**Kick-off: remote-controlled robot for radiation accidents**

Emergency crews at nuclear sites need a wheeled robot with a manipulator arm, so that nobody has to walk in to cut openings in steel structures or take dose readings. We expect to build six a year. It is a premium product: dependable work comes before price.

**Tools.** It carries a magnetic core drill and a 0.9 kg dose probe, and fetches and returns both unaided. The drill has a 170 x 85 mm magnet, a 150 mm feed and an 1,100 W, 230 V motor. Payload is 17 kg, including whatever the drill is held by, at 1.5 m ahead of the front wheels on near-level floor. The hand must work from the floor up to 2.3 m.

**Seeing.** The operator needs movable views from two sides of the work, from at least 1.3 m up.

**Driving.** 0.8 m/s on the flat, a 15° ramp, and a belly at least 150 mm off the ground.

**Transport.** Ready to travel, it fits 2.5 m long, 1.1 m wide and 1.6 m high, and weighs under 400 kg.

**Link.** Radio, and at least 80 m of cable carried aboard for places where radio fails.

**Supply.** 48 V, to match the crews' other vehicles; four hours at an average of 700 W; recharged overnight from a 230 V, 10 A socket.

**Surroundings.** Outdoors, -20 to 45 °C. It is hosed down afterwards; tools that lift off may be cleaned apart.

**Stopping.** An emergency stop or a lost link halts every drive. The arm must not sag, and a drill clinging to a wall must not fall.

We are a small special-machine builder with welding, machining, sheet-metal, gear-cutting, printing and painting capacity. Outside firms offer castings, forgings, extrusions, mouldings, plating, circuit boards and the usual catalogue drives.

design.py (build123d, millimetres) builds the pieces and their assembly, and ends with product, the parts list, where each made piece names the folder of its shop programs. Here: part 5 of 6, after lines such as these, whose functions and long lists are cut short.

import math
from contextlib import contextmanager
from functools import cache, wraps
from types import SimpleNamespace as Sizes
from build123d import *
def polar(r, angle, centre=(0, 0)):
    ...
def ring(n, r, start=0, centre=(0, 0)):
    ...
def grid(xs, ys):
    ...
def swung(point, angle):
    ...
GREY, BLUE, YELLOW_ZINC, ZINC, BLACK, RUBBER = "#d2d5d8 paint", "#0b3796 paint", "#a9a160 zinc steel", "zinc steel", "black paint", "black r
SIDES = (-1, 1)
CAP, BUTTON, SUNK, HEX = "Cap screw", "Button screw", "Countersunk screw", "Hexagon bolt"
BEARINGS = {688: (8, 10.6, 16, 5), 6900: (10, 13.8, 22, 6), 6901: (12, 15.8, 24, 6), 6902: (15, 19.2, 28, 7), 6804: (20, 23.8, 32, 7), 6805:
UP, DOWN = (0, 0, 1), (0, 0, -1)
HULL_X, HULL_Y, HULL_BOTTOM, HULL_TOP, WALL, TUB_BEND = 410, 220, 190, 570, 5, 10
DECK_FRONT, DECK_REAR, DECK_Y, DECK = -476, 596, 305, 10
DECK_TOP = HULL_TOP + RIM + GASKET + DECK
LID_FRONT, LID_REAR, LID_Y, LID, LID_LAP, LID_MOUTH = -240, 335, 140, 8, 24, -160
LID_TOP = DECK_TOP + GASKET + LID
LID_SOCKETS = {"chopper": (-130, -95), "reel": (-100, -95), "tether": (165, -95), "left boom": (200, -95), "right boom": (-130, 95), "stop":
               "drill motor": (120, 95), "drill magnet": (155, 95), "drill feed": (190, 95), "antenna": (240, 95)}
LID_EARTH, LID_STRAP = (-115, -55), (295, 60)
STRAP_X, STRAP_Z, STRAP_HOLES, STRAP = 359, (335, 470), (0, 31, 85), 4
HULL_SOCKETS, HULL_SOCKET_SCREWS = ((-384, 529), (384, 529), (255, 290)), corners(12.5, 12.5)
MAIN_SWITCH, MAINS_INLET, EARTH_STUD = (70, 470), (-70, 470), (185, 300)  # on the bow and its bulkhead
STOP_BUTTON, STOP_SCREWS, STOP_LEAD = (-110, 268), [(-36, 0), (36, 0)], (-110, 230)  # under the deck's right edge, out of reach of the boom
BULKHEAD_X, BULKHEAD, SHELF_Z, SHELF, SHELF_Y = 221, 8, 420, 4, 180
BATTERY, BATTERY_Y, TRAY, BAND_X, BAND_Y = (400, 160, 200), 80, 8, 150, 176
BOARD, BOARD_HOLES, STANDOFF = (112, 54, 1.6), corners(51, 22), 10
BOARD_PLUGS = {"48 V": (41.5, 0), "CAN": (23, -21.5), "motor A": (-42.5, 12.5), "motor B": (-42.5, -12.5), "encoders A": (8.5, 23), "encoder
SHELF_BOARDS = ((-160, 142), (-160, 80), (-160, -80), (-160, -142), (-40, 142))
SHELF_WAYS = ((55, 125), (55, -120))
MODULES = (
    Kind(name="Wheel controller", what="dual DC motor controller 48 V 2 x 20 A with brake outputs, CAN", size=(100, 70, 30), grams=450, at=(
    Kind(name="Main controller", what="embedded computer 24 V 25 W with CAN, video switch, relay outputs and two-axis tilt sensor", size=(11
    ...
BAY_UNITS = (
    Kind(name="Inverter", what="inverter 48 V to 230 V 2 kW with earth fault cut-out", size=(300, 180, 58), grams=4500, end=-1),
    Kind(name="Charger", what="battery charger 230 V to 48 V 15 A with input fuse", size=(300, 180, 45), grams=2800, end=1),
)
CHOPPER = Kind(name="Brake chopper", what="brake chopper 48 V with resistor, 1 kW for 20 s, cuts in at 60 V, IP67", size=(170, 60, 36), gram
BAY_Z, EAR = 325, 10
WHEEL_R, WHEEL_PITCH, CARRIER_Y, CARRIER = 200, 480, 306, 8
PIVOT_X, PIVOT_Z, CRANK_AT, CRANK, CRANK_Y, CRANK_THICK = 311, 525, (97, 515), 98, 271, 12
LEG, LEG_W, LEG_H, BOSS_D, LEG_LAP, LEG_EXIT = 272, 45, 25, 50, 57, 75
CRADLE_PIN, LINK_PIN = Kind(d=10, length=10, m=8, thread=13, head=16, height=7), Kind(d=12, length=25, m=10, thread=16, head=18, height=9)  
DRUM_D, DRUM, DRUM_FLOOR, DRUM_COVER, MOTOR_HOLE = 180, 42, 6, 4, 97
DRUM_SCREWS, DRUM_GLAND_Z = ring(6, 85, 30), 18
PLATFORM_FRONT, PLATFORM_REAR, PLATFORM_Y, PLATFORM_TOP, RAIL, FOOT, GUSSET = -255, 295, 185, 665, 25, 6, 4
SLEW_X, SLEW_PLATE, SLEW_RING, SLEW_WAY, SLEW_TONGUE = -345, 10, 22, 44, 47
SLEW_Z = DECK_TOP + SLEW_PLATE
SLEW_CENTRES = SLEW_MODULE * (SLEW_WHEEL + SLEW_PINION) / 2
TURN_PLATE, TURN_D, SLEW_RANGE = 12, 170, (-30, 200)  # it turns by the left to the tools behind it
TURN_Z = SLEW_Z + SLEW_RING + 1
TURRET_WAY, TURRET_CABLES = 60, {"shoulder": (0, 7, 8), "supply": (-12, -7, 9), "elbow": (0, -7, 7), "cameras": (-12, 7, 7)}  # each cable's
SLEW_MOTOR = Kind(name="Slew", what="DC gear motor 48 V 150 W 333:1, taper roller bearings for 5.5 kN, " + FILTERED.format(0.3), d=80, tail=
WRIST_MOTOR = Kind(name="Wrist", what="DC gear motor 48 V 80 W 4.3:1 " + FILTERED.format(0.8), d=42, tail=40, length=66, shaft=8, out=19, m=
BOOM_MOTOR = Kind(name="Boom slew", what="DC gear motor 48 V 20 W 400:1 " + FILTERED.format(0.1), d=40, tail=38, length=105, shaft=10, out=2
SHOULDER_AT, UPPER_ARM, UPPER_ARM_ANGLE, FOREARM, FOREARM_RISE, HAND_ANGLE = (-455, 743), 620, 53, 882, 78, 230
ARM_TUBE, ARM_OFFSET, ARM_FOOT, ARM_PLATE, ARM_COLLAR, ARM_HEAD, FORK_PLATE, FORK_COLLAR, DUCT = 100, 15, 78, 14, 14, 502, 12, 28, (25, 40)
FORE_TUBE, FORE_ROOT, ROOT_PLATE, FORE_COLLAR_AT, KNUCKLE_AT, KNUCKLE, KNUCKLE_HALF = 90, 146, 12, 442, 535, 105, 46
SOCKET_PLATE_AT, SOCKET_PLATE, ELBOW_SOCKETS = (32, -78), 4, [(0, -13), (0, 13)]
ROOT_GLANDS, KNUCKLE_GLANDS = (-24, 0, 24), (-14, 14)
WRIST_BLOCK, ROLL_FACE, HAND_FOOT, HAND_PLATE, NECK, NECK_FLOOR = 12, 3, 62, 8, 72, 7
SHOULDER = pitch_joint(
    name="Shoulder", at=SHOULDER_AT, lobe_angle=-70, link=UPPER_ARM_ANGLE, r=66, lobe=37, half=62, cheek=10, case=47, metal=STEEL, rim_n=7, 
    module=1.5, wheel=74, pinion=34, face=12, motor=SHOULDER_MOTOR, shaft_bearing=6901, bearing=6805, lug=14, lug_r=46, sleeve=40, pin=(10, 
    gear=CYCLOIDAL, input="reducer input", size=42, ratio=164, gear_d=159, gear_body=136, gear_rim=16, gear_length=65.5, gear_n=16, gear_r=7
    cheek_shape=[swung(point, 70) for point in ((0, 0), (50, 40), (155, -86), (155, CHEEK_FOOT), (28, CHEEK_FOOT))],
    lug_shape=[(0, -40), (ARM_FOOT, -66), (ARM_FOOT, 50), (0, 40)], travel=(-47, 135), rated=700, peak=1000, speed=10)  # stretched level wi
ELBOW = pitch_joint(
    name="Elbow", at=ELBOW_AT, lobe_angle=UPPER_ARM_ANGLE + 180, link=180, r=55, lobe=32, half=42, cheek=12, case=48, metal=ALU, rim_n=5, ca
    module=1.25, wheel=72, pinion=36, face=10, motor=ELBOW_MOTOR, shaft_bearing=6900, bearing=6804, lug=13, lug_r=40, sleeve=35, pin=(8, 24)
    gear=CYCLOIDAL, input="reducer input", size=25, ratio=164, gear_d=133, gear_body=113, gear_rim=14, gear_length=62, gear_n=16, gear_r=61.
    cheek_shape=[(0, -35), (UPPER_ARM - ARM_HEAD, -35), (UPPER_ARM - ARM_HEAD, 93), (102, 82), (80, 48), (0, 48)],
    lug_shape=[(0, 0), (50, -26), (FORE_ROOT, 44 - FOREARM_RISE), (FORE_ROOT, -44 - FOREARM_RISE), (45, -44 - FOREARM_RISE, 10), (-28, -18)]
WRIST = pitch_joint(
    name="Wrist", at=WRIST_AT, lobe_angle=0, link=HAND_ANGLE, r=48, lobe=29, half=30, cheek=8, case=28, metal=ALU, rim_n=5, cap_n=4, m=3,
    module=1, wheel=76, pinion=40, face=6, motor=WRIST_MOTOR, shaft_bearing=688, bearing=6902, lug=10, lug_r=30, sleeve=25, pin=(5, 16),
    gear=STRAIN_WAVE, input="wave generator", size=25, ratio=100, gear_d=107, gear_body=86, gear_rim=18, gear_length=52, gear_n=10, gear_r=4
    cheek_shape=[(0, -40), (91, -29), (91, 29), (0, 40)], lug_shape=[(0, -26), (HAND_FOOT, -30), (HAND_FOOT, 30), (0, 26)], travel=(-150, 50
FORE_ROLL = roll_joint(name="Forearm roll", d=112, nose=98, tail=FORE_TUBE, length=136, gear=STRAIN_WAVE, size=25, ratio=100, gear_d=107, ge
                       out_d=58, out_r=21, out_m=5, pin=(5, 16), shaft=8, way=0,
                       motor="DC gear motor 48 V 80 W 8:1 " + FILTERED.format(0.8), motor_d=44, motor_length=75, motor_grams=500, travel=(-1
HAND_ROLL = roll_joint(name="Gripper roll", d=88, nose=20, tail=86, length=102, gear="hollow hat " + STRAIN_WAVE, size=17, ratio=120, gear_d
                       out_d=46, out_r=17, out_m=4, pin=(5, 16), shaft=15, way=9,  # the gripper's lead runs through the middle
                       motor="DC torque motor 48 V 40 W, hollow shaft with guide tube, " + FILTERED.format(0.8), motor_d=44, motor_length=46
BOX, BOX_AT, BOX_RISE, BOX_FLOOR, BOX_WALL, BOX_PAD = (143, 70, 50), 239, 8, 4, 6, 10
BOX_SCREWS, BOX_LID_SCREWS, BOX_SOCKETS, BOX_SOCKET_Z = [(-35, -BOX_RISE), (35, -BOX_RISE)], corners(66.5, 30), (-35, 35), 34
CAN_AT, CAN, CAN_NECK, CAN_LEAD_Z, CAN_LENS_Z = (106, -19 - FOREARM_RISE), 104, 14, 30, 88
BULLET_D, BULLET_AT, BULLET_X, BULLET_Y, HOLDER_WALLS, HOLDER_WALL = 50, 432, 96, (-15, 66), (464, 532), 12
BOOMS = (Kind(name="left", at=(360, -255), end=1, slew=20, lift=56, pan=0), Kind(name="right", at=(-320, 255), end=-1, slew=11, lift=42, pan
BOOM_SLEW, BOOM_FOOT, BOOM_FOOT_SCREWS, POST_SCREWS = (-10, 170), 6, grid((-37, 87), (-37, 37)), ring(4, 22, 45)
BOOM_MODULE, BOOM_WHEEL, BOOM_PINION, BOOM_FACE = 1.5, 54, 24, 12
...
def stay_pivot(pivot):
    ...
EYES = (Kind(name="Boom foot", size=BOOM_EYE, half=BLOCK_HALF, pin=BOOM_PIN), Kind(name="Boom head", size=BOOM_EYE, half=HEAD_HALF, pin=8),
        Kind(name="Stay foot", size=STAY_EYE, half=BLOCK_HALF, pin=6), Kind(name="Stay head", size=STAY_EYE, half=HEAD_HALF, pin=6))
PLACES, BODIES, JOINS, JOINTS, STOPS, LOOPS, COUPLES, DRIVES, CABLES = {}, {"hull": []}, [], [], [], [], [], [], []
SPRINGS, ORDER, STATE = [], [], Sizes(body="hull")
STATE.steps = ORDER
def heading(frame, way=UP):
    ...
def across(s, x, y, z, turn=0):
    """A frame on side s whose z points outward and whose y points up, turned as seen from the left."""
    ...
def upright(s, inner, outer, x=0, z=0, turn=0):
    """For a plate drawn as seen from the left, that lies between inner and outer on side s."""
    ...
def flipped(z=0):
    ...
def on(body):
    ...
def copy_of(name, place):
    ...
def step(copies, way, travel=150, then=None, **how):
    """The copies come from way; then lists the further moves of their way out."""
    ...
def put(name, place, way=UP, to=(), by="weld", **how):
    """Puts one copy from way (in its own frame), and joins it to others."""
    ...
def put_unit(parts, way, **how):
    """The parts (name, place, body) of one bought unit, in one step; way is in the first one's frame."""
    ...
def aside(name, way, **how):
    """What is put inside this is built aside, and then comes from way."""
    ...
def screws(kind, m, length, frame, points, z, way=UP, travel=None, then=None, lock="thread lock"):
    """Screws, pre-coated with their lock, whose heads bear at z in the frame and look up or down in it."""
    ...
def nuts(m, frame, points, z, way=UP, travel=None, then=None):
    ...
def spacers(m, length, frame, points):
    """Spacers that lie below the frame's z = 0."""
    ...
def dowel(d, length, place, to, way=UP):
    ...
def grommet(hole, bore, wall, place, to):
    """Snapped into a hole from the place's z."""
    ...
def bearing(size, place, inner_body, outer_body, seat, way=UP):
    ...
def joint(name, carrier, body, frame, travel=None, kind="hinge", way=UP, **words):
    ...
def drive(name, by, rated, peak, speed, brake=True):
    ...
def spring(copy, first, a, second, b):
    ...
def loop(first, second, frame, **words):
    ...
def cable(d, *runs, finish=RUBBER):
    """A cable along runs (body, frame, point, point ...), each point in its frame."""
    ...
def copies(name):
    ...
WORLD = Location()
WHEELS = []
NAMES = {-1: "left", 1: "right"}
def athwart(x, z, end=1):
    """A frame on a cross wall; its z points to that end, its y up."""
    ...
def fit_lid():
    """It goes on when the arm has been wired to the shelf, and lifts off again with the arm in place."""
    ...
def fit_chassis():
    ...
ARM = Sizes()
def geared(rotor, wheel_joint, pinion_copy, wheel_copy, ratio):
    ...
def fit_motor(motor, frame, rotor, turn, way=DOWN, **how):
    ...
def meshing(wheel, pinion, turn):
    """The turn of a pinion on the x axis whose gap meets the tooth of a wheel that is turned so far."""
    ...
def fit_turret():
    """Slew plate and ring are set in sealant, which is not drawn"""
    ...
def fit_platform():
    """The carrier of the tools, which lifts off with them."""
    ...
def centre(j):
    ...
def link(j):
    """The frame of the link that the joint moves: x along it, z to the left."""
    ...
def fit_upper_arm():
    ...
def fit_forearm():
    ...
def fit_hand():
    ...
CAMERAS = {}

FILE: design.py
def fit_camera(name, stand, pan):
    """Pan drum, neck and tilting head on a stand whose -x is ahead."""
    carrier, neck, head = STATE.body, name + " camera neck", name + " camera"
    drum = stand * Pos(0, 0, STAND)
    top = drum * Pos(0, 0, PAN_HEIGHT)
    axis = top * Rot(0, 0, pan) * Pos(0, 0, HEAD_Z) * Rot(90, 0, 0)
    tilt = axis * Pos(0, 0, -NECK_HALF) * Rot(0, 180, 0)
    with aside(name + " pan drum", UP):
        put("Pan drum", drum)
        servo = put_unit([("Pan servo", top * Pos(0, 0, -PAN_TOP), carrier), ("Pan servo flange", top * Pos(0, 0, -PAN_TOP) * Rot(0, 0, pan), neck)], DOWN)
        screws(SUNK, 3, 10, top, PAN_MOTOR_SCREWS, 0)
    screws(BUTTON, 3, 10, drum, PAN_SCREWS, -4, DOWN, 70)
    joint(name + " pan", carrier, neck, top, (-180, 180))
    drive(name + " pan", servo, 3, 5, 40, False)
    on(neck)
    put("Camera neck", axis, (0, 1, 0))
    screws(BUTTON, 3, 10, top * Rot(0, 0, pan), NECK_SCREWS, 4, travel=80)
    on(head)
    put("Head shell", axis, (0, 1, 0))
    on(neck)
    servo = put_unit([("Tilt servo", tilt, neck), ("Tilt servo flange", tilt, head)], UP)
    screws(BUTTON, 3, 16, axis, TILT_SCREWS, NECK_HALF, travel=50)
    on(head)
    for piece, frame in (("Head cap", axis), ("Head drive cap", axis * Rot(0, 180, 0))):
        put(piece, frame * Pos(0, 0, HEAD_LENGTH / 2))
        screws(SUNK, 3, 10, frame, HEAD_SCREWS + (TILT_FLANGE_SCREWS if "drive" in piece else []), HEAD_LENGTH / 2 + HEAD_CAP)
    for piece, z in (("Camera module", LENS_Z), ("Lamp module", -LENS_Z)):
        put(piece, axis * Pos(-HEAD_D / 2, 0, z) * Rot(0, -90, 0), travel=30)
    CAMERAS[name] = axis
    joint(name + " tilt", neck, head, axis, (-60, 60))
    drive(name + " tilt", servo, 3, 5, 30, False)


def fit_boom_pivot(name, frame):
    """The pin turns with the boom, and carries the angle sensor's magnet."""
    half = BLOCK_HALF + BOOM_CHEEK
    with aside(name + " pivot pin", heading(frame), travel=70):
        pin = dowel(BOOM_PIN, 2 * half, frame * Pos(0, 0, -half), to=())
        put("Diametral magnet", frame * Pos(0, 0, half), to=pin, by="glue")
    put("Set screw M5x8, nylon patch", frame * Pos(0, -BOOM_PIN / 2 - 8, 0) * Rot(90, 0, 0), travel=10)


def fit_boom(boom):
    name = boom.name
    base, rotor, tube, stay, head, ram, rod = (f"{name} {word}" for word in ("boom base", "boom rotor", "boom", "stay", "boom head", "ram", "ram rod"))
    foot = Pos(*boom.at, DECK_TOP) * Rot(0, 0, 90 - 90 * boom.end)
    frame = foot * Rot(0, 0, boom.slew)
    plane, motor_frame, turn = frame * Rot(90, 0, 0), frame * Pos(BOOM_CENTRES, 0, BLOCK_Z) * Rot(180, 0, 0), -meshing(BOOM_WHEEL, BOOM_PINION, -boom.slew)
    on("hull")
    with aside(name + " boom foot", UP):
        put("Boom foot", foot)
        post = put("Boom post", foot)
        screws(SUNK, 5, 20, foot, POST_SCREWS, 0, DOWN)
    screws(SUNK, 6, 16, foot, BOOM_FOOT_SCREWS, BOOM_FOOT)
    on(base)
    with aside(base, UP):
        block = put("Boom block", frame)
        rings = [bearing(6805, frame * Pos(0, 0, z), "hull", base, block, way) for z, way in ((BLOCK_Z, DOWN), (POST_TOP - BEARINGS[6805][3], UP))]
        put("Boom housing", frame, DOWN)
        screws(SUNK, 4, 16, frame, BLOCK_SCREWS, BLOCK_Z - 7, DOWN, travel=40)
        motor = fit_motor(BOOM_MOTOR, motor_frame, rotor, turn)
        screws(SUNK, 3, 16, motor_frame, ring(4, BOOM_MOTOR.r, 45), 7, travel=40)
        on(rotor)
        small = put("Boom pinion", motor_frame * Pos(0, 0, BLOCK_Z - HOUSING_Z - 2 - BOOM_FACE) * Rot(0, 0, turn), to=motor[1], by="glue")
    JOINS.extend([one, post, "press"] for one in rings)
    on("hull")
    put("End washer", frame * Pos(0, 0, POST_TOP))
    screws(CAP, 8, 20, frame, [(0, 0)], POST_TOP + 4, travel=40)
    on(base)
    column = frame * Pos(BOOM_CENTRES, 0, BLOCK_Z)
    put("Motor column", column)
    screws(BUTTON, 3, 8, column, COLUMN_SCREWS, 3)
    put("Boom block cap", frame * Pos(0, 0, BLOCK_TOP))
    screws(SUNK, 3, 8, frame, BLOCK_CAP_SCREWS, BLOCK_TOP + 4)
    put("Round connector", frame * Pos(*BLOCK_SOCKET, BLOCK_TOP + 4))
    put("Cable gland", frame * Pos(BLOCK_X[0], 0, BLOCK_GLAND_Z) * Rot(0, -90, 0))
    cheeks = []
    for z, way in ((BLOCK_HALF, UP), (-BLOCK_HALF - BOOM_CHEEK, DOWN)):
        with aside(f"{name} boom cheek {len(cheeks) + 1}", heading(plane, way), travel=20):
            cheeks.append(put("Boom cheek", plane * Pos(0, 0, z)))
            put("Boom bush", plane * Pos(*BOOM_PIVOT, z), way, cheeks[-1], "press")
        screws(BUTTON, 4, 12, plane, CHEEK_SCREWS, z + BOOM_CHEEK * (way == UP), way)
    put("Cheek spacer", plane * Pos(*CHEEK_TIE, 0), (0, 1, 0))
    for s, way in zip(SIDES, (DOWN, UP)):
        screws(BUTTON, 4, 12, plane, [CHEEK_TIE], s * (BLOCK_HALF + BOOM_CHEEK), way)
    joint(name + " boom slew", "hull", base, frame * Pos(0, 0, 50), [end - boom.slew for end in BOOM_SLEW])
    joint(rotor, base, rotor, motor_frame, way=DOWN)
    geared(rotor, name + " boom slew", small, post, BOOM_WHEEL / BOOM_PINION)
    drive(name + " boom slew", motor, 20, 35, 20)  # 20 W at 3000 rpm is 0.064 N m, and 35 through 400:1 at 65 % and 2.25:1 at 95 %

    slant = 180 - boom.lift
    arms = {tube: plane * Pos(*BOOM_PIVOT, 0) * Rot(0, 0, slant), stay: plane * Pos(*stay_pivot(BOOM_PIVOT), 0) * Rot(0, 0, slant)}
    for body, bar, (low, high) in ((stay, "Boom stay", EYES[2:]), (tube, "Boom tube", EYES[:2])):
        on(body)
        with aside(body, heading(arms[body], (1, 0, 0)), travel=80):
            middle = put(bar, arms[body] * Pos(low.size / 2, 0, 0) * Rot(0, 90, 0) * Rot(0, 0, -90))
            put(f"{low.name} eye", arms[body] * Pos(0, 0, EYE_PLAY - low.half), (-1, 0, 0), middle)
            put(f"{high.name} eye", arms[body] * Pos(BOOM, 0, EYE_PLAY - high.half), (1, 0, 0), middle)
            if body == tube:
                lugs = [put("Ram lug", arms[tube] * Rot(180, 0, 0) * Pos(0, 0, z), way, middle) for z, way in ((BOOM_D / 2, UP), (-BOOM_D / 2 - 3, DOWN))]
        if body == tube:
            fit_boom_pivot(tube, arms[tube])
        else:
            on(base)
            dowel(low.pin, 60, arms[body] * Pos(0, 0, -30), cheeks)
    tip = polar(BOOM, slant, BOOM_PIVOT)
    stand = frame * Pos(tip[0] + STAND_AT[0], 0, tip[1] + STAND_AT[1])
    on(head)
    with aside(head, heading(arms[tube], (1, 0, 0))):
        plate = put("Camera stand", stand)
        sides = [put("Head cheek", plane * Pos(*tip, z), (0, -1, 0), plate) for z in (HEAD_HALF, -HEAD_HALF - HEAD_CHEEK)]
        grommet(14, 9, STAND, stand * flipped(), plate)
    for body, eye in ((tube, EYES[1]), (stay, EYES[3])):
        dowel(eye.pin, 36, arms[body] * Pos(BOOM, 0, -18), sides)

    def lug_at(lift):
        u, v = swung((RAM_LUG[0], -RAM_LUG[1]), 180 - lift)
        return (BOOM_PIVOT[0] + u, BOOM_PIVOT[1] + v)

    eye, length = lug_at(boom.lift), math.dist(lug_at(boom.lift), RAM_PIVOT)
    line = plane * Pos(*RAM_PIVOT, 0) * Rot(0, 0, math.degrees(math.atan2(eye[1] - RAM_PIVOT[1], eye[0] - RAM_PIVOT[0])) - 90) * Rot(-90, 0, 0)
    actuator = put_unit([("Boom actuator", line, ram), ("Boom actuator rod", line * Pos(0, 0, length), rod)], (1, 0, 0.6), travel=60)
    on(base)
    dowel(8, 60, plane * Pos(*RAM_PIVOT, -30), cheeks)
    put("Boom angle sensor", plane * Pos(0, 0, BLOCK_HALF + BOOM_CHEEK))
    screws(BUTTON, 3, 16, plane, SENSOR_SCREWS, BLOCK_HALF + BOOM_CHEEK + 10)
    on(tube)
    dowel(6, 26, plane * Pos(*eye, -13), lugs)
    joint(name + " boom lift", base, tube, arms[tube], (-boom.lift, 90 - boom.lift), way=DOWN)
    joint(stay, base, stay, arms[stay])
    joint(head, tube, head, arms[tube] * Pos(BOOM, 0, 0))
    joint(ram, base, ram, plane * Pos(*RAM_PIVOT, 0))
    joint(rod, ram, rod, line * Pos(0, 0, RAM_BODY), kind="slide")
    loop(stay, head, arms[stay] * Pos(BOOM, 0, 0))
    loop(rod, tube, plane * Pos(*eye, 0))
    drive(name + " boom lift", actuator, 60, 65, 10, False)  # its screw locks itself
    on(head)
    fit_camera(name, stand, boom.pan)
    boom.frame, boom.arm, boom.stand, boom.line = frame, arms[tube], stand, line


REAR = Sizes()


def fit_grip(frame, heavy=False):
    """Tube, top and pads on a tool; the frame's z runs up the tube."""
    with aside(f"grip {len(PLACES.get('Grip tube', [])) + 1}", heading(frame), travel=60):
        put("Grip tube", frame)
        for s in SIDES:
            side = frame * Rot(0, 0, 90 + 90 * s) * Rot(90, 0, 0) * Pos(0, 0, GRIP[1] / 2)
            put("Grip pad", side)
            rib = GRIP_RIB[1] if heavy and s > 0 else 0
            for x, z in GRIP_PAD_SCREWS[1::3] if rib else ():
                put("Grip rib", side * Pos(x, z - GRIP_RIB[2] / 2, GRIP_PAD + rib / 2) * Rot(-90, 0, 0), (0, -1, 0))
            screws(BUTTON, 3, 8 + rib, side, GRIP_PAD_SCREWS, GRIP_PAD + rib)
        if heavy:
            put("Cord clamp", frame * Pos(0, 0, CORD_CLAMP_SCREW[1]), (1, 0, 0))
            screws(CAP, 4, 8, frame * Rot(0, 90, 0), [(-CORD_CLAMP_SCREW[1], -CORD_CLAMP_SCREW[0])], GRIP[0] / 2 + 4)
    put("Grip top", frame * Pos(0, 0, GRIP[2]))
    screws(CAP, 8, 140, frame, GRIP_SCREWS, GRIP[2] + GRIP_TOP)
    step([copy_of("Guide pin", frame * Pos(x, y, GRIP[2] + GRIP_TOP)) for x, y in GUIDE_PINS], heading(frame), 20)


def fit_cradle(frame):
    """It rocks on two shoulder screws, between the springs of the rear posts; the front posts stand ready for another tool."""
    on("hull")
    posts, seat = grid(SPRING_POSTS, (RAIL / 2 - PLATFORM_Y, PLATFORM_Y - RAIL / 2)), PLATFORM_TOP + SPRING
    top, arms = seat + YOKE + SPRING, []

    def springs(z, fixed, moving):
        four = [copy_of("Post spring", Pos(x, y, z)) for x, y in posts]
        step(four, UP, 20)
        for copy, (x, y) in zip(four[2:], posts[2:]):
            spring(copy, "hull", (x, y, fixed), "cradle", (x, y, moving))

    springs(PLATFORM_TOP, PLATFORM_TOP, seat)
    on("cradle")
    with aside("cradle", UP, travel=120):
        REAR.sole = frame * Pos(0, SOLE_TOP - SOLE, 0) * Rot(-90, 0, 0)
        sole = put("Cradle sole", REAR.sole)
        back = put("Cradle back rest", frame * Pos(STAND_BACK - BACK_REST, 0, 0) * Rot(0, 90, 0), (0, 1, 0), sole)
        for z in (STAND_HALF + POCKET_PLAY, -STAND_HALF - POCKET_PLAY - LIP):
            put("Cradle lip", frame * Pos(0, 0, z), (0, 1, 0), [sole, back])
        for u in (MAGNET_ENDS[0] - POCKET_PLAY - LIP, MAGNET_ENDS[1] + POCKET_PLAY):
            put("Cradle end lip", frame * Pos(u, 0, 0) * Rot(0, 90, 0), (0, 1, 0), sole)
        for s, cheek in zip(SIDES, ("Left", "Right")):
            outward, holes = frame if s < 0 else frame * Rot(0, 180, 0), [(-s * u, v) for u, v in CRADLE_CHEEK_SCREWS]
            with aside(NAMES[s] + " cradle side", (0, s, 0)):
                side = put("Cradle side", frame * Pos(0, 0, CRADLE_Y if s < 0 else -CRADLE_Y - CRADLE_SIDE))
                arms.append(put("Cradle arm", Pos(SPRING_POSTS[1], s * (PLATFORM_Y - RAIL / 2), seat) * Rot(0, 0, 90 - 90 * s), (0, 1, 0), side))
                put(cheek + " cradle cheek", outward * Pos(0, 0, CRADLE_Y - CRADLE_CHEEK), DOWN)
                screws(BUTTON, 5, 16, outward, holes, CRADLE_Y + CRADLE_SIDE)
                nuts(5, outward, holes, CRADLE_Y - CRADLE_CHEEK, DOWN)
            screws(BUTTON, 5, 16, outward, [(-s * u, SOLE_TOP - SOLE / 2) for u in SOLE_SCREWS], CRADLE_Y + CRADLE_SIDE)
        put("Earth lug", REAR.sole * Pos(*SOLE_EARTH, -2), DOWN)
        screws(CAP, 5, 10, REAR.sole, [SOLE_EARTH], -2, DOWN)
    for s in SIDES:
        pivot = across(s, CRADLE_PIVOT[0], CRADLE_Y, CRADLE_PIVOT[1])
        put(f"Shoulder screw {CRADLE_PIN.d}x{CRADLE_PIN.length}", pivot * Pos(0, 0, CRADLE_SIDE), travel=30)
        nuts(8, pivot, [(0, 0)], 0, DOWN, 10)
    on("hull")
    step([copy_of("Spring collar", Pos(x, y, seat)) for x, y in posts[:2]], UP, 20)
    springs(seat + YOKE, top, seat + YOKE)
    sleeves = [copy_of("Post sleeve", Pos(x, y, PLATFORM_TOP)) for x, y in posts]
    step(sleeves, UP, 100)
    step([copy_of("Spring washer", Pos(x, y, top)) for x, y in posts], UP, 20)
    screws(HEX, 10, 130, WORLD, posts, top + 2.5)
    for x, y in posts:
        s = math.copysign(1, y)
        nuts(10, WORLD, [(x, y)], PLATFORM_TOP - RAIL, DOWN, 13, [(0, -30 * s, 0), (100 - x, 0, 0), (0, 250 * s, 0)])
    joint("cradle", "hull", "cradle", across(-1, CRADLE_PIVOT[0], 0, CRADLE_PIVOT[1]), CRADLE_ROCK)
    STOPS.extend({"joint": "cradle", "at": angle, "between": [arms[0], sleeves[2]]} for angle in CRADLE_ROCK)
    return sole


def fit_drill():
    """The arm turns about, comes down over the grip and lifts the drill out of its cradle along the spindle."""
    frame = across(-1, DRILL_AT[0], 0, DRILL_AT[1], DRILL_TILT)
    sole = fit_cradle(frame)
    spindle, feed = frame * Rot(-90, 0, 0), frame * Pos(*FEED_AXIS, 0) * Rot(0, 0, 90)
    grip, far = frame * Pos(*GRIP_AT, 0), feed * Pos(0, 0, -STAND_HALF) * Rot(180, 0, 0)
    on("drill")
    with aside("drill", heading(spindle), travel=60, then=[(400, 0, 300)]):
        parts = [(f"Drill {name}", frame, "drill") for name in ("stand", "magnet", "switch panel")] + [("Drill gib", frame * Pos(0, 0, s * 26.025), "drill") for s in SIDES]
        parts += [("Drill feed pinion", feed, "drill pinion"), ("Drill slide", frame, "drill slide"), ("Drill motor cap", frame, "drill slide")]
        _, magnet, _, _, _, wheel, slide, _, arbor, _ = put_unit(parts + [(f"Drill {name}", spindle, "drill spindle") for name in ("spindle", "cutter")], UP)
        motor = put_unit([("Feed motor", far, "drill"), ("Feed motor hub", far, "drill pinion")], UP)
        screws(CAP, 5, 40, far, [swung(point, 90) for point in FEED_SCREWS], 30)
        put("Grip foot", grip, (0, 1, 0))
        screws(CAP, 6, 25, grip * Rot(-90, 0, 0), [(s * 28, 0) for s in SIDES], 14 - GRIP_FOOT, travel=GRIP_FOOT + 20)
        cap = grip * Pos(*GRIP_CAP_AT, GRIP[1] / 2 + GRIP_PAD)
        put("Grip foot cap", cap)
        screws(BUTTON, 3, 8, cap, ring(3, 22.5, 90), 3)
        fit_grip(grip * Rot(-90, 0, 0), heavy=True)
    joint("drill", "cradle", "drill", spindle * Pos(sum(MAGNET_ENDS) / 2, 0, LIP_TOP - 20), (0, DRILL_LIFT), "slide", comes_out=True, lifts_off=True, after={"shoulder": 20})  # its weight keeps it in the cradle's pocket
    STOPS.append({"joint": "drill", "at": 0, "between": [magnet, sole]})
    joint("drill feed", "drill", "drill slide", spindle * Pos(STAND_FRONT, 0, 260), (0, DRILL_FEED), "slide", DOWN)
    joint("drill pinion", "drill", "drill pinion", feed)
    joint("drill spindle", "drill slide", "drill spindle", spindle * Pos(0, 0, 200), way=DOWN)
    COUPLES.append({"follows": "drill pinion", "drive": "drill feed", "ratio": -math.degrees(1 / FEED_WHEEL), "between": [wheel, slide], "unit": True})
    drive("drill feed", motor, 1500, 2000, 4, False)  # its worm locks itself
    drive("drill spindle", (slide, arbor), 15, 30, 2400, False)
    REAR.drill = frame


def fit_probe():
    on("hull")
    tray = Pos(*TRAY_AT, PLATFORM_TOP)
    top, foot = tray * Pos(0, 0, TRAY_SIZE[3]), PROBE_FOOT + PROBE_BASE
    spacers(6, RAIL - 3, tray, TRAY_SCREWS)
    with aside("tray", (0, 1, 0), travel=200):
        plate = put("Tool tray", tray)
        for s in SIDES:
            put("Tray guide", top * Rot(0, 0, 90 + 90 * s) * Pos(-s * (PROBE_X + 15), 3.5 - TRAY_SIZE[2], 105) * Rot(90, 0, 0), (0, 1, 0), plate)
        for x, y in TRAY_PINS:
            dowel(8, 24, tray * Pos(x, y, 0), plate)
    screws(BUTTON, 6, 40, top, TRAY_SCREWS, 0)
    nuts(6, tray, TRAY_SCREWS, -RAIL, DOWN, 11, [(100, 0, 0)])
    with aside("probe", UP, travel=200):
        base = put("Probe foot", top)
        put("Probe", top * Pos(PROBE_X, 0, foot))
        screws(CAP, 5, 20, top, [(PROBE_X, s * 22) for s in SIDES], 22, DOWN, travel=45)
        fit_grip(top * Pos(0, 0, foot))
    JOINS.append([base, plate, "rests"])


def weld_frame():
    inner, front = FRAME_Y - FRAME, FRAME_LINE[0][0]
    cross = [put("Frame cross tube", across(1, x, -inner, z)) for x, z in CROSS_TUBES[3:]]
    posts = [put("Stern panel", athwart(FRAME_REAR - STERN_PANEL * (1.5 + s / 2), 0, s) * Pos(s * REEL_Y, 0, 0), (0, 1, 0), cross[0]) for s in SIDES]
    cross.append(put("Frame guide tube", across(1, FRAME_LINE[4][0], -inner, FRAME_LINE[4][1]), (0, 1, 0), posts))
    tubes = {}
    for s in SIDES:
        row = tubes[s] = [None] * 5
        for k in (3, 4, 2, 1, 0):
            (x0, z0), (x1, z1) = FRAME_TUBES[k].a, FRAME_TUBES[k].b
            place = Location(Plane((x0, REEL_Y + s * (FRAME_HALF - FRAME / 2), z0), x_dir=(z1 - z0, 0, x0 - x1), z_dir=(x1 - x0, 0, z1 - z0)))
            row[k] = put(f"Frame {FRAME_TUBES[k].name}", place, (0, s * heading(place, (0, 1, 0))[1], 0), [one for one in (row[k - 1], row[(k + 1) % 5]) if one] + cross * (k == 3))
        put("Hanger", Pos(0, REEL_Y, 0) * upright(s, FRAME_HALF - FRAME, FRAME_HALF - FRAME + HANGER, *REEL_AT), (0, 0, -s), [row[1], row[4]])
    outriggers = [put("Frame outrigger", across(1, front, REEL_Y + FRAME_HALF, z), to=tubes[1][0]) for _, z in FRAME_LINE[:2]]
    posts = {-1: tubes[-1][0], 1: put("Frame outer post", Pos(front, FRAME_Y - FRAME / 2, FRAME_BOTTOM), (0, 1, 0), outriggers)}
    for s, z in grid(SIDES, STRAP_Z):
        put("Frame lug", upright(s, FRAME_Y, HULL_Y, STRAP_X + STRAP_HOLES[-1], z), (0, 0, -s), posts[s])
    for (x, z), k, way in zip(CROSS_TUBES, (0, 0, 4), ((1, 0, 0), (1, 0, 0), (0, 1, 0))):
        cross.append(put("Frame cross tube", across(1, x, -inner, z), way, [tubes[s][k] for s in SIDES]))
    put("Top plate", Pos(0, 0, FRAME_TOP), to=[cross[1], cross[4]])
    put("Bottom plate", Pos(0, 0, ROLLER_Z - ROLLER_PLATE), DOWN, cross[0])

def fit_drum():
    axes = {s: across(s, REEL_AT[0], s * REEL_Y, REEL_AT[1]) for s in SIDES}
    hubs, rings = {s: axes[s] * Rot(0, 0, 90 - 90 * s) for s in SIDES}, []  # the set screws look ahead, where a key reaches them
    on("reel")
    with aside("drum", (0.08, 0, -1), travel=300):
        core = put("Reel core", hubs[-1] * Pos(0, 0, REEL_FLANGE - REEL_HALF))
        for s in SIDES:
            put("Reel hub", hubs[s], to=put("Reel flange", axes[s] * Pos(0, 0, REEL_HALF - REEL_FLANGE), to=core))
            screws(BUTTON, 3, 4, axes[s], FLANGE_SCREWS, REEL_HALF)
    on("hull")
    for s in SIDES:
        with aside(NAMES[s] + " shield", (0.08, 0, -1), travel=300):
            seat = axes[s] * Pos(0, 0, SHIELD_Y)
            rings.append(bearing(6005, seat, "reel", "hull", put("Bearing shield", seat), DOWN))
        screws(BUTTON, 8, 20, axes[s], SHIELD_SCREWS, SHIELD_Y + SHIELD + HANGER, travel=40)
    on("reel")
    put("Reel shaft", hubs[-1] * Pos(0, 0, -SHAFT_END), to=rings, by="press", travel=320)
    step([copy_of("Set screw M5x8, nylon patch", hubs[s] * Pos(HUB_FLAT + 8, 0, HUB_SCREW_Y) * Rot(0, 90, 0)) for s in SIDES], (-1, 0, 0), 220)
    put("Tether", axes[-1], None, in_place="wound")  # its inner end is first led through core and shaft to the slip ring
    on("hull")
    return axes


def fit_reel():
    on("hull")
    with aside("reel frame", (1, 0, 0), travel=420):
        weld_frame()
        rail = Pos(FRAME_REAR - FRAME, 0, FRAME_TOP)
        wind = put_unit([("Level wind", rail, "hull"), ("Level wind eye", rail * Pos(0, REEL_Y, 0), "level wind")], DOWN, travel=300)
        back, holes = athwart(FRAME_REAR, FRAME_TOP - FRAME / 2), [(y, 0) for y in WIND_SCREWS]
        spacers(5, FRAME - 2, back, holes)
        screws(BUTTON, 5, 30, back, holes, 0)
        axes = fit_drum()
        left, right = (axes[s] * Pos(0, 0, SHIELD_Y + SHIELD) for s in SIDES)
        put_unit([("Slip ring", left, "hull"), ("Slip ring rotor", left * Rot(0, 0, 180), "reel")], UP)
        screws(BUTTON, 5, 12, left, REEL_UNIT_SCREWS, 3)
        put("Slip ring box", left)  # sealant shuts its rim, and the shaft's bore round the lead; it is not drawn
        screws(CAP, 4, 30, left, RING_BOX_SCREWS, 20, travel=60)
        step([copy_of("Cable gland", left * Pos(u, RING_BOX[1] / 2, RING_GLAND_Z) * Rot(-90, 0, 0)) for u in RING_BOX_GLANDS], UP, 12)
        motor = put_unit([("Reel motor", right, "hull"), ("Reel motor hub", right, "reel")], UP, travel=40, then=[(300, 0, 0)])
        screws(CAP, 5, 40, right, REEL_UNIT_SCREWS, 30, travel=80)
        for y, name in zip(ROLLER_Y, ("left roller", "right roller")):
            foot = Pos(ROLLER_X, y, ROLLER_Z)
            on(name)
            with aside(name, (1, 0, 0)):
                roller = put("Roller", foot)
                lower = bearing(6900, foot * Pos(0, 0, 2), "hull", name, roller, DOWN)
                on("hull")
                axle = put("Roller axle", foot, to=lower, by="press", travel=220)
                upper = bearing(6900, foot * Pos(0, 0, FRAME_TOP - ROLLER_Z - 2 - BEARINGS[6900][3]), "hull", name, roller)
                JOINS.append([axle, upper, "press"])
            screws(BUTTON, 5, 12, foot, [(0, 0)], FRAME_TOP - ROLLER_Z + ROLLER_PLATE)
            screws(BUTTON, 5, 12, foot, [(0, 0)], -ROLLER_PLATE, DOWN)
            joint(name, "hull", name, foot * Pos(0, 0, 100))
    for s, z in grid(SIDES, STRAP_Z):
        screws(HEX, 8, 12, across(s, STRAP_X + STRAP_HOLES[-1], HULL_Y, z), [(0, 0)], STRAP)
    REAR.plug = Pos(*PLUG_AT) * Rot(0, -PLUG_LEAN, 0)
    on("tether plug")
    put("Tether plug", REAR.plug, (1, 0, 0))
    joint("tether plug", "hull", "tether plug", REAR.plug, kind="ball", slack=True)
    joint("reel", "hull", "reel", axes[-1] * Pos(0, 0, SHIELD_Y + 6))
    drive("reel", motor, 8, 12, 750, False)  # its worm holds it, and its clutch slips at 12 N m
    joint("level wind", "hull", "level wind", rail * Pos(-15, REEL_Y, -24), (-WIND_TRAVEL, WIND_TRAVEL), "slide", (0, 1, 0))
    drive("level wind", wind, 100, 200, 15, False)
    REAR.ring_box, REAR.reel_motor, REAR.drum = left, right, axes[-1] * Rot(0, 0, 180)


def fit_antenna():
    on("hull")
    foot = FRAME_TOP + ROLLER_PLATE
    with aside("antenna post", UP):
        post = put("Antenna post", Pos(POST_X, POST_Y, POST_Z[0]))
        put("Post cap", Pos(POST_X, POST_Y, POST_Z[1] - 3), to=post)
        for z in CLAMP_Z:
            put("Antenna saddle", Pos(*ANTENNA_AT, z), (1, 0, 0), post)
        for s in SIDES:
            stay = across(s, POST_X, s * POST_Y + POST[1] / 2, foot)
            put("Post stay", stay)
            screws(CAP, 6, 16, stay, [(0, z - foot) for z in POST_SCREWS_Z], POST_STAY)
    screws(CAP, 5, 10, WORLD, [(POST_X + u, POST_Y + s * (POST[1] / 2 + v)) for u, v in STAY_FOOT_SCREWS for s in SIDES], foot + POST_STAY)
    base, _ = put_unit([("Antenna base", Pos(*ANTENNA_AT, ANTENNA_Z), "hull"), ("Antenna whip", Pos(*ANTENNA_AT, ANTENNA_HUB), "hull")], (1, 0, 0), travel=220)
    for z in CLAMP_Z:
        put("Antenna clip", Pos(*ANTENNA_AT, z), (1, 0, 0), base, "clamp")
        screws(CAP, 6, 16, athwart(ANTENNA_AT[0], z), [(ANTENNA_AT[1] + s * CLAMP_SPAN, 0) for s in SIDES], 2.5)


def on_shelf(name, k=0, dx=0, dy=0):
    """A point on the top of a module of the electronics shelf."""
    unit = next(unit for unit in MODULES if unit.name == name)
    return (unit.at[k][0] + dx, unit.at[k][1] + dy, SHELF_Z + SHELF + unit.size[2])


def plug_of(k, name):
    """A plug on a driver board of the shelf."""
    (x, y), (u, v) = SHELF_BOARDS[k], BOARD_PLUGS[name]
    return (x + u, y + v, SHELF_Z + SHELF + STANDOFF + BOARD[2])


def above(point, z):
    return (point[0], point[1], z)


def arch(a, b, z, bow=0):
    """From one top face over to another; with bow, it crosses to the other side that much sooner."""
    between = lambda share: (a[0] + (b[0] - a[0]) * share, a[1] + (b[1] - a[1]) * min(share + bow, 1), z)
    return [a, above(a, (a[2] + z) / 2), between(0.25), between(0.75), above(b, (b[2] + z) / 2), b]


def to_lid(start, name, *way, d=7):
    """A lead inside the hull to a socket in the lid; gives the start of the cable outside."""
    x, y = LID_SOCKETS[name]
    cable(d, ("hull", WORLD, start, above(start, start[2] + 25), *(way or [((start[0] + x) / 2, (start[1] + y) / 2, 530)]), (x, y, 560), (x, y, LID_TOP - 8)))
    return [(x, y, LID_TOP + 34), (x, y, LID_TOP + 48)]


def wire_board(body, frame):
    """The encoders' cores branch off the motors' cables at the plugs."""
    top = STANDOFF + BOARD[2]
    for axis, rise in (("A", 20), ("B", 24)):
        cable(3, (body, frame, *arch((*BOARD_PLUGS["motor " + axis], top), (*BOARD_PLUGS["encoders " + axis], top), top + rise)))


def wire_hull():
    poles = HULL_BOTTOM + WALL + BATTERY[2] + 8
    run = lambda d, *points: cable(d, ("hull", WORLD, *points))
    run(9, (55, -BATTERY_Y + 38, poles), (55, -32, poles + 6), (55, 0, poles + 10), (55, 32, poles + 6), (55, BATTERY_Y - 38, poles))
    for s in SIDES:
        run(9, (55, s * (BATTERY_Y + 38), poles), *arch((*SHELF_WAYS[s < 0], SHELF_Z + 20), on_shelf("Fuse block", 0, 0, s * 14), 520 + 15 * s))
    (y, z), bow = MAIN_SWITCH, 9 - HULL_X
    for s, end in zip(SIDES, (on_shelf("Fuse block", 0, -14, -5), on_shelf("Fuse block", 0, -14, 8))):
        run(9, end, above(end, 500), (0, 30 + 5 * s, 552), (-130, y + 5 * s, 552), (-230, y + 5 * s, 500), (-300, y + 5 * s, z), (bow + 25, y + 5 * s, z), (bow, y + 5 * s, z))
    run(9, *arch(on_shelf("Fuse block", 0, 14), on_shelf("Contactor", 0, 14, 10), 530))
    run(9, *arch(on_shelf("Contactor", 0, -12, 10), on_shelf("Breaker unit", 0, 30), 535))
    (y, z), lug = MAINS_INLET, (-BULKHEAD_X - BULKHEAD - 2, -EARTH_STUD[0], EARTH_STUD[1] + 14)
    inlet, charger = [(18 - HULL_X, y, z), (45 - HULL_X, y, z)], (BULKHEAD_X + BULKHEAD + 20, -BAY_UNITS[1].size[0] / 2, 360)
    run(7, *inlet, (-330, -140, 430), (-275, -190, 382), (-215, -192, 378), (215, -192, 378), (240, -190, 374), (charger[0], -172, 362), charger)
    for start in ([*inlet, (-335, -150, 400)], [(-262, -BAY_UNITS[0].size[0] / 2, 360), (-262, -168, 358)]):
        cable(3, ("hull", WORLD, *start, (-250, lug[1], 335), lug), finish="#9bb52a rubber")
    under_lid = (LID_EARTH[0] - 14, LID_EARTH[1], LID_TOP - LID - 2)
    cable(3, ("hull", WORLD, under_lid, (under_lid[0] - 25, under_lid[1] - 10, 560), (-260, -150, 480), (-250, lug[1], 420), (-245, lug[1], 335), lug), finish="#9bb52a rubber")
    for k in range(3):
        run(7, *arch(on_shelf("Breaker unit", 0, 38, 18 - 18 * k), on_shelf("Wheel controller", k, -40), 545 - 12 * k))
        run(4, *arch(on_shelf("Main controller", 0, 10 * k, 40), on_shelf("Wheel controller", k, 10 * k), 515 - 8 * k))
    for k in range(len(SHELF_BOARDS)):
        run(6, *arch(on_shelf("Breaker unit", 0, -35 + 8 * k, 18 * math.copysign(1, SHELF_BOARDS[k][1])), plug_of(k, "48 V"), 512 + 7 * (k % 2)))
        wire_board("hull", Pos(*SHELF_BOARDS[k], SHELF_Z + SHELF))
        run(4, *arch(on_shelf("Main controller", 0, -45, 30 - 10 * k), plug_of(k, "CAN"), 540, 0.35))
    run(5, *arch(on_shelf("Fuse block", 0, -14, -16), on_shelf("Converter", 0, 30), 500))
    for name in ("Main controller", "Radio", "Tether modem", "Stop relay"):
        run(4, *arch(on_shelf("Converter", 0, 0, 15), on_shelf(name, 0, -20, -8), 505))
    for name in ("Radio", "Tether modem", "Stop relay", "Spindle contactor", "Magnet relay"):
        run(4, *arch(on_shelf("Main controller", 0, -30, -30), on_shelf(name, 0, 10, 8), 548))
    for name, k in (("Contactor", 0), ("Contactor", 1), ("Spindle contactor", 0)):
        run(4, *arch(on_shelf("Stop relay", 0, 0, -6), on_shelf(name, k, -10, -12), 515))
    run(6, *arch(on_shelf("Contactor", 1, -12, 10), on_shelf("Breaker unit", 0, -10, -12), 525))
    for unit in BAY_UNITS:
        run(7, *arch(on_shelf("Fuse block", 0, 7 + 7 * unit.end, -14), (unit.end * (BULKHEAD_X + BULKHEAD + 25), -110, BAY_Z + unit.size[1] / 2), 510, 0.6))
    for s, name in zip(SIDES, ("Spindle contactor", "Magnet relay")):
        outlet = (-BULKHEAD_X - BULKHEAD - 45, s * 125, BAY_Z + BAY_UNITS[0].size[1] / 2)
        run(7, *arch(outlet, on_shelf(name, 0, -15), 520, -0.2))
    plug = to_lid(on_shelf("Contactor", 0, -12, -10), "chopper", (-20, -10, 540), (-100, -75, 535))
    run(7, *plug, (-112, -72, 660), (-85, -62, 640), (-72, -66, 622), (CHOPPER.at[0] - CHOPPER.size[0] / 2, -72, LID_TOP + 18))
    (x, y), box = STOP_LEAD, (STOP_BUTTON[0], STOP_BUTTON[1] - 20, DECK_TOP - DECK - 22)
    run(5, *to_lid(on_shelf("Stop relay", 0, -35), "stop", d=5), (-103, 118, 652), (x, 145, 622), (x, 180, 611), (x, 212, 616), (x, y - 1, DECK_TOP + 12), (x, y, DECK_TOP), (x, y, DECK_TOP - DECK - 3), (x, y + 6, box[2] + 4), box)
    for wheel in WHEELS:
        k = (round(wheel.x / WHEEL_PITCH) + 1)
        (x, z), s, start = HULL_SOCKETS[(0, 2, 1)[k]], wheel.s, on_shelf("Wheel controller", k, 40, 15 * wheel.s)
        inside = [(0.7 * x, s * 135, 482), (0.92 * x, s * 140, 484), (x, s * 155, z - 12), (x, s * 185, z), (x, s * (HULL_Y - WALL), z)] if wheel.x else [(x, s * 165, 430), (x, s * 165, z + 25), (x, s * 185, z), (x, s * (HULL_Y - WALL), z)]
        run(9, start, above(start, 490), ((start[0] + 0.7 * x) / 2, s * 120, 520), *inside)
        plug, gland = ("hull", WORLD, (x, s * (HULL_Y + 34), z), (x, s * (HULL_Y + 46), z)), [(DRUM_D / 2 + r, 0, DRUM_GLAND_Z) for r in (42, 25, -10)]
        if wheel.x:
            end, hole = math.copysign(1, x), LEG - LEG_EXIT
            slack = ("hull", WORLD, *[(end * (PIVOT_X + u), s * y, PIVOT_Z + v) for u, y, v in ((58, 284, 16), (38, 270, 34), (10, 252, 42), (-26, 246, 32), (-42, 244, 0), (-26, 243, -40))])  # over the pivot
            way = (wheel.lever, wheel.leg, (0, 28, hole + 10), (0, 13, hole + 3), (0, 1, hole - 7), (0, -3, hole - 26), (0, -1, hole - 55), (0, 0, 100), (0, 0, 0), (0, 0, -22))
        else:
            slack, way = ("hull", WORLD, (x - 18, s * 288, z - 6)), (wheel.lever, WORLD, (195, s * 290, 255), (160, s * 285, 212))
        cable(9, plug, slack, way, (wheel.lever, wheel.drum, *gland, (47.5, 0, DRUM_GLAND_Z)))


def wire_turret():
    upper, motor = link(SHOULDER), (SLEW_X + SLEW_CENTRES, 0, DECK_TOP - SLEW_MOTOR.length + 25)
    board = plug_of(1, "motor B")
    cable(6, ("hull", WORLD, board, above(board, 462), (-214, 72, 488), (motor[0] + 4, 62, motor[2] + 12), (motor[0], 46, motor[2] + 1), (motor[0], SLEW_MOTOR.tail / 2, motor[2])))

    def through_turret(name, *start):
        """Each hangs in a long free loop in the bow, which takes up the slew's twist."""
        u, y, d = TURRET_CABLES[name]
        x, side = SLEW_X + u, math.copysign(72 - u, y)
        return (d, ("hull", WORLD, *start, (-270, side, 456), (-304, side, 425), (-310, side, 365), (-328 + u / 2, 0.62 * side, 322), (x, 2 * y, 365), (x, y, 450), (x, y, 560), (x, y, SLEW_Z)),
                ("turret", WORLD, (x, y, TURN_Z), (x, y, TURN_Z + TURN_PLATE + 2)))

    def through_shoulder(name, z):
        """Round the front of the shaft's sleeve, with slack for the shoulder's whole range."""
        u, y, _ = TURRET_CABLES[name]
        return (("turret", WORLD, (SLEW_X + u - 10, y, 660), (-400, -z, 697), *[(x, -z, h) for x, h in (polar(38, angle, SHOULDER_AT) for angle in (280, 230, 180))]),
                ("upper arm", upper, (*polar(38, 77), z), (46, 17, z), (ARM_FOOT, 2, z), (ARM_FOOT + 40, -5, z), (290, -ARM_OFFSET, z), (ARM_HEAD - 40, -22, z), (ARM_HEAD, -24, z)))

    start = plug_of(1, "motor A")
    cable(*through_turret("shoulder", start, above(start, 450), (-232, 84, 472)), ("turret", WORLD, (SLEW_X + 6, 7, 660), (SLEW_X + 32, 12, 672), (SLEW_X + 46, 28, 656), (SLEW_X + 16, 36, 647)), ("turret", ARM.motor_socket, (0, 0, 44), (0, 0, 34)))
    start = plug_of(2, "motor A")
    cable(*through_turret("elbow", start, above(start, 450), (-232, -70, 472)), *through_shoulder("elbow", 12), ("upper arm", upper, (UPPER_ARM - ELBOW.centres - 20, -15, 12)))
    for k, (name, start, z) in enumerate((("supply", on_shelf("Breaker unit", 0, 10, -18), 0), ("cameras", on_shelf("Main controller", 0, -45, -40), -12))):
        y, socket, out = 80 * SIDES[k], ELBOW_SOCKETS[k], 10 * k
        cable(*through_turret(name, start, above(start, 495), (-80, y * 0.7, 530), (-200, y, 495)), *through_shoulder(name, z),
              ("upper arm", upper, (520, -42, z - 4), (528, -68, -28 - out), (562, -84, -56 - out), (622, -82, -76 - out), (682, -54, -72 - out), (704, -18 + out, -40)), ("forearm", ARM.sockets, (*socket, 58), (*socket, 34)))
    start = on_shelf("Converter", 0, 20, -15)
    cable(4, ("hull", WORLD, *arch(start, on_shelf("Main controller", 0, -45, -40), 505)))


def wire_arm():
    """The cameras' cores pass through the driver boxes from socket to socket."""
    fore, hand = link(ELBOW), link(WRIST)
    box_plug = lambda k, z: (BOX_SOCKETS[k], -BOX[1] / 2 - z, BOX_SOCKET_Z)
    socket = lambda k, z: (*ELBOW_SOCKETS[k], z)
    cable(5, ("forearm", ARM.sockets, socket(1, 34), socket(1, 48)), ("forearm", fore, (-24, -122, -8), (14, -156, 8), (66, -168, 44), (100, -160, 68)),
          ("forearm", ARM.can, (0, -42, CAN_LEAD_Z), (0, -26, CAN_LEAD_Z), (0, -8, CAN_LEAD_Z + 9), (0, 0, 62), (18, 0, CAN_LENS_Z)))
    for y, plug, k, x in zip(ROOT_GLANDS, (0, 0, 1), (0, 1, 1), (-7, 7, 0)):
        side = 24 * SIDES[k]
        cable(6, ("forearm", ARM.sockets, socket(plug, -8), socket(plug, -20)), ("forearm", ARM.forearm, (0, y, FORE_ROOT - 40), (0, y, FORE_ROOT - 20), (0, y, FORE_ROOT + ROOT_PLATE + 4), (x, y / 2, BOX_AT - 38), (x, -18, BOX_AT - 9), (x, -38, BOX_AT - 5), (x, -54, BOX_AT - 5), (side, -88, BOX_AT - 20)),
              ("forearm", ARM.boxes[k], box_plug(k, 52), box_plug(k, 34)))
    cable(4, ("forearm", ARM.boxes[1], box_plug(1, 34), box_plug(1, 50)), ("forearm", ARM.forearm, (0, -98, BOX_AT - 35)), ("forearm", ARM.boxes[0], box_plug(0, 50), box_plug(0, 34)))
    for k, (box, board) in enumerate(zip(ARM.boxes, ARM.boards)):
        wire_board("forearm", board)
        for socket_k, name in ((k, "48 V"), (k, "CAN"), (1 - k, "motor A"), (1 - k, "motor B")):
            u, v = BOARD_PLUGS[name]
            cable(4, ("forearm", box, box_plug(socket_k, -8), box_plug(socket_k, -16)), ("forearm", board, (u, v, 32), (u, v, STANDOFF + BOARD[2])))
        cable(3, ("forearm", box, box_plug(0, -8), box_plug(0, -16), (0, 5, 42), box_plug(1, -16), box_plug(1, -8)))

    def through_forearm(k):
        x = 6 * SIDES[k]
        return (("forearm", ARM.boxes[k], box_plug(1 - k, 34), box_plug(1 - k, 52)),
                ("forearm", ARM.forearm, (4 * x, -88, BOX_AT + 20), (x, -54, BOX_AT + 5), (x, -38, BOX_AT + 5), (x, -15, BOX_AT + 14), (x, 0, BOX_AT + 60), (x, 0, 400), (x, 0, KNUCKLE_AT + 10)))

    def over_forearm_roll(k):
        """A loop long enough to wind half round the housing either way."""
        x = KNUCKLE_GLANDS[k]
        return ("forearm", ARM.knuckle, (x - 6, 8, 0), (x, KNUCKLE_HALF - 18, 0), (x, KNUCKLE_HALF, 0), (x, KNUCKLE_HALF + 22, 0), (x + 1, KNUCKLE_HALF + 36, -1), (28 + x / 2, 132 - x / 2, -15), (90, 150 - x / 2, -25), (150, 108 - x / 2, -40))

    cable(6, *through_forearm(1), ("forearm", FORE_ROLL.mouth, (0, 0, -FORE_ROLL.length - 15), (0, 0, 4 - FORE_ROLL.recess - FORE_ROLL.motor_length)))
    cable(6, *through_forearm(1), over_forearm_roll(1), ("wrist fork", centre(WRIST), (WRIST.centres + 40, 60, -50), (WRIST.centres + 12, 56, -24), (WRIST.centres, 36, -15), (WRIST.centres, WRIST_MOTOR.tail / 2, -14)))
    cable(6, *through_forearm(0), over_forearm_roll(0), ("wrist fork", centre(WRIST), (WRIST.centres + 40, 68, -42), (WRIST.centres, 58, -8), (24, 34, 0), (0, 24, 0)),
          ("hand", hand, (0, -24, 0), (21, -11.5, 0), (HAND_FOOT - 28, -1, 0), (HAND_FOOT - 20, 0, 0), (HAND_FOOT + HAND_PLATE, 0, 0), (HAND_FOOT + HAND_PLATE + 50, 0, 0)), ("gripper", ARM.palm, (0, 0, -NECK), (0, 0, 16 - NECK)))
    cable(2.5, ("hand", HAND_ROLL.mouth, (0, 0, -HAND_ROLL.length), (7, 0, 3 - HAND_ROLL.length), (16, 0, 4 - HAND_ROLL.recess - HAND_ROLL.motor_length)))
    cable(4, ("gripper", ARM.camera, (-40, -10, 22), (-40, -28, 22), (-25, -45, 22)), ("gripper", ARM.palm, (4, 50, 19 - NECK), (0, 35, 16 - NECK), (0, 24, 16 - NECK), (0, 16, 17 - NECK)))
    for y in BULLET_Y:
        cable(4, ("forearm", ARM.forearm, (BULLET_X, y, BULLET_AT - 14), (BULLET_X, y, BULLET_AT - 32), (BULLET_X, y / 2 - 45, BULLET_AT - 80), (BULLET_X - 4, -78, BOX_AT + 72)), ("forearm", ARM.boxes[1], box_plug(0, 52), box_plug(0, 34)))


def wire_booms():
    for boom, board, way in zip(BOOMS, (3, 0), ([(212, -116, 654), (232, -138, 632), (262, -140, 616), (325, -135, 612), (385, -190, 630)], [(-140, 118, 652), (-150, 148, 620), (-160, 185, 606), (-195, 212, 606), (-262, 212, 625), (-330, 200, 680)])):
        name = boom.name
        plug, base = to_lid(plug_of(board, "motor A"), name + " boom", d=5), name + " boom base"
        for start in (plug_of(board, "motor B"), on_shelf("Converter", 0, -30, 0), on_shelf("Main controller", 0, 30, -10 * boom.end)):
            to_lid(start, name + " boom", d=4)
        top = lambda z: (*BLOCK_SOCKET, BLOCK_TOP + z)
        cable(7, ("hull", WORLD, *plug, *way), (base, boom.frame, (30, 46, 90), (24, 32, BLOCK_TOP + 48), (14, 8, BLOCK_TOP + 62), top(48), top(38)))
        cable(4, (base, boom.frame, top(38), top(50), (26, 8, BLOCK_TOP + 44), (36, 30, 85), (BOOM_CENTRES - 6, 38, BLOCK_Z + 20), (BOOM_CENTRES, COLUMN_D / 2 - 3, BLOCK_Z + 14)))
        cable(4, (base, boom.frame, top(38), (5, 3, BLOCK_TOP + 49), (-3, 22, BLOCK_TOP + 47), (-16, 32, BLOCK_TOP + 38)),
              (name + " ram", boom.line, (18, 26, 4), (16, 15, 13), (16, 12, 24)))  # its bow lets the boom down to level
        gland = lambda out: (BLOCK_X[0] - out, 0, BLOCK_GLAND_Z)
        in_line = ((BOOM - 39, -28, 0), (BOOM - 41, -62, 0))
        cable(11, (name + " boom", boom.arm, *in_line), finish=YELLOW_ZINC)  # the plug by which the head comes off
        through_block = (top(-8), (3, -10.5, 79.5), (-8, -9.5, 78), (-15, -3, 76), gland(-20), gland(0), gland(22))
        foot_loop = ((26, -29, -23), (38, -34, -19), (42, -31, -6), (40, -21, 0))  # long enough to pass over the eye when the boom lies level
        cable(4, (base, boom.frame, *through_block, (-74, 4, 77), (-83, 15, 86)), (name + " boom", boom.arm, *foot_loop, (BOOM_EYE / 2 + 29, -11, 0), (48, -2, 0), (66, 0, 0), (90, 0, 0), (BOOM - 90, 0, 0), (BOOM - 66, 0, 0), (BOOM - 48, -2, 0), (BOOM - BOOM_EYE / 2 - 29, -11, 0), *in_line, (BOOM - 38, -84, -14 * boom.end), (BOOM - 24, -62, -28 * boom.end)),
              (name + " boom head", boom.stand, (14, 30 * boom.end, -20), (-18, 27 * boom.end, -22), (-34, 14 * boom.end, -20), (-28, 0, -19), (-10, 0, -18), (0, 0, -7), (0, 0, 5), (0, 0, STAND + PAN_HEIGHT - PAN_TOP - 42)))
        cable(2.5, (base, boom.frame, *through_block, (-72, -2, 67), (SENSOR_LEAD[0], -12, SENSOR_LEAD[1] + 1), (SENSOR_LEAD[0], -BLOCK_HALF, SENSOR_LEAD[1]), (SENSOR_LEAD[0], -BLOCK_HALF - BOOM_CHEEK, SENSOR_LEAD[1])))
        cable(3, (name + " camera neck", CAMERAS[name], (10.5, 0.5 - HEAD_Z, 0), (12, -30, 0), (19, -14, -2), (20, -4, -10), (13, 0, -16)))
        for z in (-LENS_Z, LENS_Z):
            cable(2, (name + " camera neck", CAMERAS[name], (0, 14, -17), (-1, 21, z / 4 - 12)), (name + " camera", CAMERAS[name], (-13, 21, z), (-22, 8, z)))


def coiled(name, d):
    """A coiled cord from its plug: it lies on the lid under the cradle, and stretches to the arm's full reach"""
    (x, y), (front, rear), axis, r = LID_SOCKETS[name], CORD_COIL_X, CORD_COIL_Y[name], CORD_COIL * d / 2
    turns = [(front + k * d / 4, *polar(r, 90 + 90 * k, (axis, LID_TOP + r + d / 2))) for k in range(4 * (rear - front) // d)]
    return [(x - 22, y - 8, 658), (front + 45, axis + 42, 656), (front + 8, axis + 26, 652), *turns, (rear - 18, axis + r, 672)]

def wire_stern():
    drill, box = REAR.drill, REAR.ring_box
    cord = lambda v: (GRIP_AT[0] + CORD_AT[0], v, CORD_AT[1])
    cable(13, ("drill slide", drill, (-14, 452, 0), (-18, 478, 2), (-50, 512, 16)), ("drill", drill, (-101, 522, 32), (-136, 490, 38), cord(430), cord(385), cord(355), cord(311)))
    cable(19, ("drill", drill, cord(352), cord(311)))  # its bend guard
    for d, switch, name, v in ((8, "Spindle contactor", "drill motor", 116), (6, "Magnet relay", "drill magnet", 88)):
        plug = to_lid(on_shelf(switch, 0, 15), name, d=d)
        cable(d, ("hull", WORLD, *plug, *coiled(name, d)), ("drill", drill, (-275, v + 6, -60), (-228, v, -66), (-200, v, -60), (-188, v, -STAND_HALF)))
    cable(6, ("hull", WORLD, *to_lid(plug_of(2, "motor B"), "drill feed", (-150, -62, 505), (0, -50, 520), (100, 50, 545), d=6), *coiled("drill feed", 6)), ("drill", drill, (-265, 140, -58), (-200, 138, -60), (FEED_AXIS[0], 135, -57), (FEED_AXIS[0], FEED_AXIS[1] - 120, -57)))
    strap, on_sole = (LID_STRAP[0] + 14, LID_STRAP[1], LID_TOP + 2), (SOLE_EARTH[0], SOLE_EARTH[1] + 14, -2)
    cable(3, ("hull", WORLD, strap, (strap[0] + 14, strap[1] + 8, LID_TOP + 8), (strap[0] + 28, strap[1] + 24, LID_TOP + 22)), ("cradle", REAR.sole, (on_sole[0], on_sole[1] + 14, -8), on_sole), finish="copper")
    gland = lambda k, y: (RING_BOX_GLANDS[k], RING_BOX[1] / 2 + y, RING_GLAND_Z)
    for k, start, socket, way, d, finish, y, r in ((1, on_shelf("Tether modem", 0, 30), "tether", [(180, -118, 652), (215, -126, 622)], 7, RUBBER, -200, 0),
                                                   (2, plug_of(4, "motor A"), "reel", [(-92, -118, 652), (-70, -134, 618), (0, -134, 607), (140, -134, 607)], 6, "#d9dad6 rubber", -192, 9)):
        plug = to_lid(start, socket)
        cable(d, ("hull", WORLD, *plug, *way, (260, y + 76, 612), (340, y + 60, 612), (429, y, 625), (572, y, 611), (640 + r, y - 20, 606), (668 + r, -245, 578), (640 + r, -262, 537 - r), (558, -262, 507 - r),
                  (512 - r, -255, 524), (545, -240, 556 + r / 2), (595, -228, 556 + r / 2)), ("hull", box, gland(k, 40), gland(k, 28), gland(k, 16), gland(k, 0), gland(k, -10), gland(k, -17), (RING_BOX_GLANDS[k] / 2, 28, 22)), finish=finish)
    cable(18, ("hull", WORLD, (545, -195, 613), (600, -200, 611), (644, -216, 605)), finish="#c9ccd0 rubber")  # a sleeve guards both at the deck's edge
    cable(6, ("hull", box, (RING_BOX_GLANDS[2] / 2, 28, 22), (0, 34, 24), gland(0, -18), gland(0, -10), gland(0, 10), gland(0, 20), gland(0, 30)), ("hull", WORLD, (560, -222, 548), (500, -215, 535), (492, -150, 540), (492, 60, 535), (470, 110, 500), (450, 98, 455)), ("hull", REAR.reel_motor, (150, 0, 50)))
    cable(3, ("reel", REAR.drum, (REEL_CORE / 2, 0, REEL_LEAD), (16, 0, REEL_LEAD), (3, 0, REEL_LEAD + 5), (-3, 0, REEL_LEAD + 22), (-3, 0, SHAFT_END - 20), (-3, 0, SHAFT_END), (6, 0, SHAFT_END + 9), (15, 0, SHAFT_END - 1)))
    cable(4, ("hull", REAR.reel_motor, (60, 28, 50), (40, 70, 50)), ("hull", WORLD, (700, 85, 535), (750, 40, 528), (753, 30, FRAME_TOP - 30)))
    x, y = ANTENNA_AT
    in_post = [(POST_X, POST_Y + u, POST_Z[0] + v) for u, v in ((-15, 5), (-10, 20), (10, 20), (15, 5))]
    cable(6, ("hull", WORLD, *to_lid(on_shelf("Radio", 0, 30), "antenna", d=6), (246, 68, 652), (262, 44, 622), (345, 26, 608), (450, -40, 596), (590, -90, 596), (680, POST_Y - 12, 590), (708, POST_Y - 15, 600), *in_post,
              (729, POST_Y + 14, 600), (753, -90, 584), (x - 2, y, 600), (x, y, ANTENNA_Z)))
    cable(7, ("hull", WORLD, (REEL_AT[0] + 76, REEL_Y, REEL_AT[1] + 91), (720, REEL_Y, 507)), ("level wind", WORLD, (FRAME_REAR - FRAME - 15, REEL_Y, WIND_Z)), ("hull", WORLD, (788, REEL_Y, 476), (803, REEL_Y, 463)), ("tether plug", REAR.plug, (0, 0, 2), (0, 0, -20), (0, 0, -PLUG_GRIP)), finish="#8c8f93 rubber")


if __name__ == "__main__":
    fit_chassis()
    fit_turret()
    fit_upper_arm()
    fit_forearm()
    fit_hand()
    fit_lid()
    fit_platform()
    for one in BOOMS:
        fit_boom(one)
    fit_drill()
    fit_probe()
    fit_reel()
    fit_antenna()
    wire_hull()
    wire_turret()
    wire_arm()
    wire_booms()
    wire_stern()
    assembly = Compound(children=[
        *copies("Hull tub"),  # Hull tub
        *copies("Battery tray"),  # Battery tray
        *copies("Bulkhead"),  # Bulkhead
        *copies("Hull side"),  # Hull side
        *copies("Hull rim"),  # Hull rim
        *copies("Wheel connector"),  # Wheel connector
        *copies("Button screw M3x8, thread lock"),  # Button screw M3x8, thread lock
        *copies("Breather vent"),  # Breather vent
        *copies("Strap"),  # Strap
        *copies("Cap screw M6x16, thread lock"),  # Cap screw M6x16, thread lock
        *copies("Nut M6"),  # Nut M6
        *copies("Lever axle"),  # Lever axle
        *copies("Axle seal"),  # Axle seal
        *copies("Axle collar"),  # Axle collar
        *copies("Middle lever"),  # Middle lever
        *copies("Lever boss"),  # Lever boss
        *copies("Lever bush"),  # Lever bush
        *copies("Middle carrier"),  # Middle carrier
        *copies("Wheel motor"),  # Wheel motor
        *copies("Wheel motor flange"),  # Wheel motor flange
        *copies("Wheel drum"),  # Wheel drum
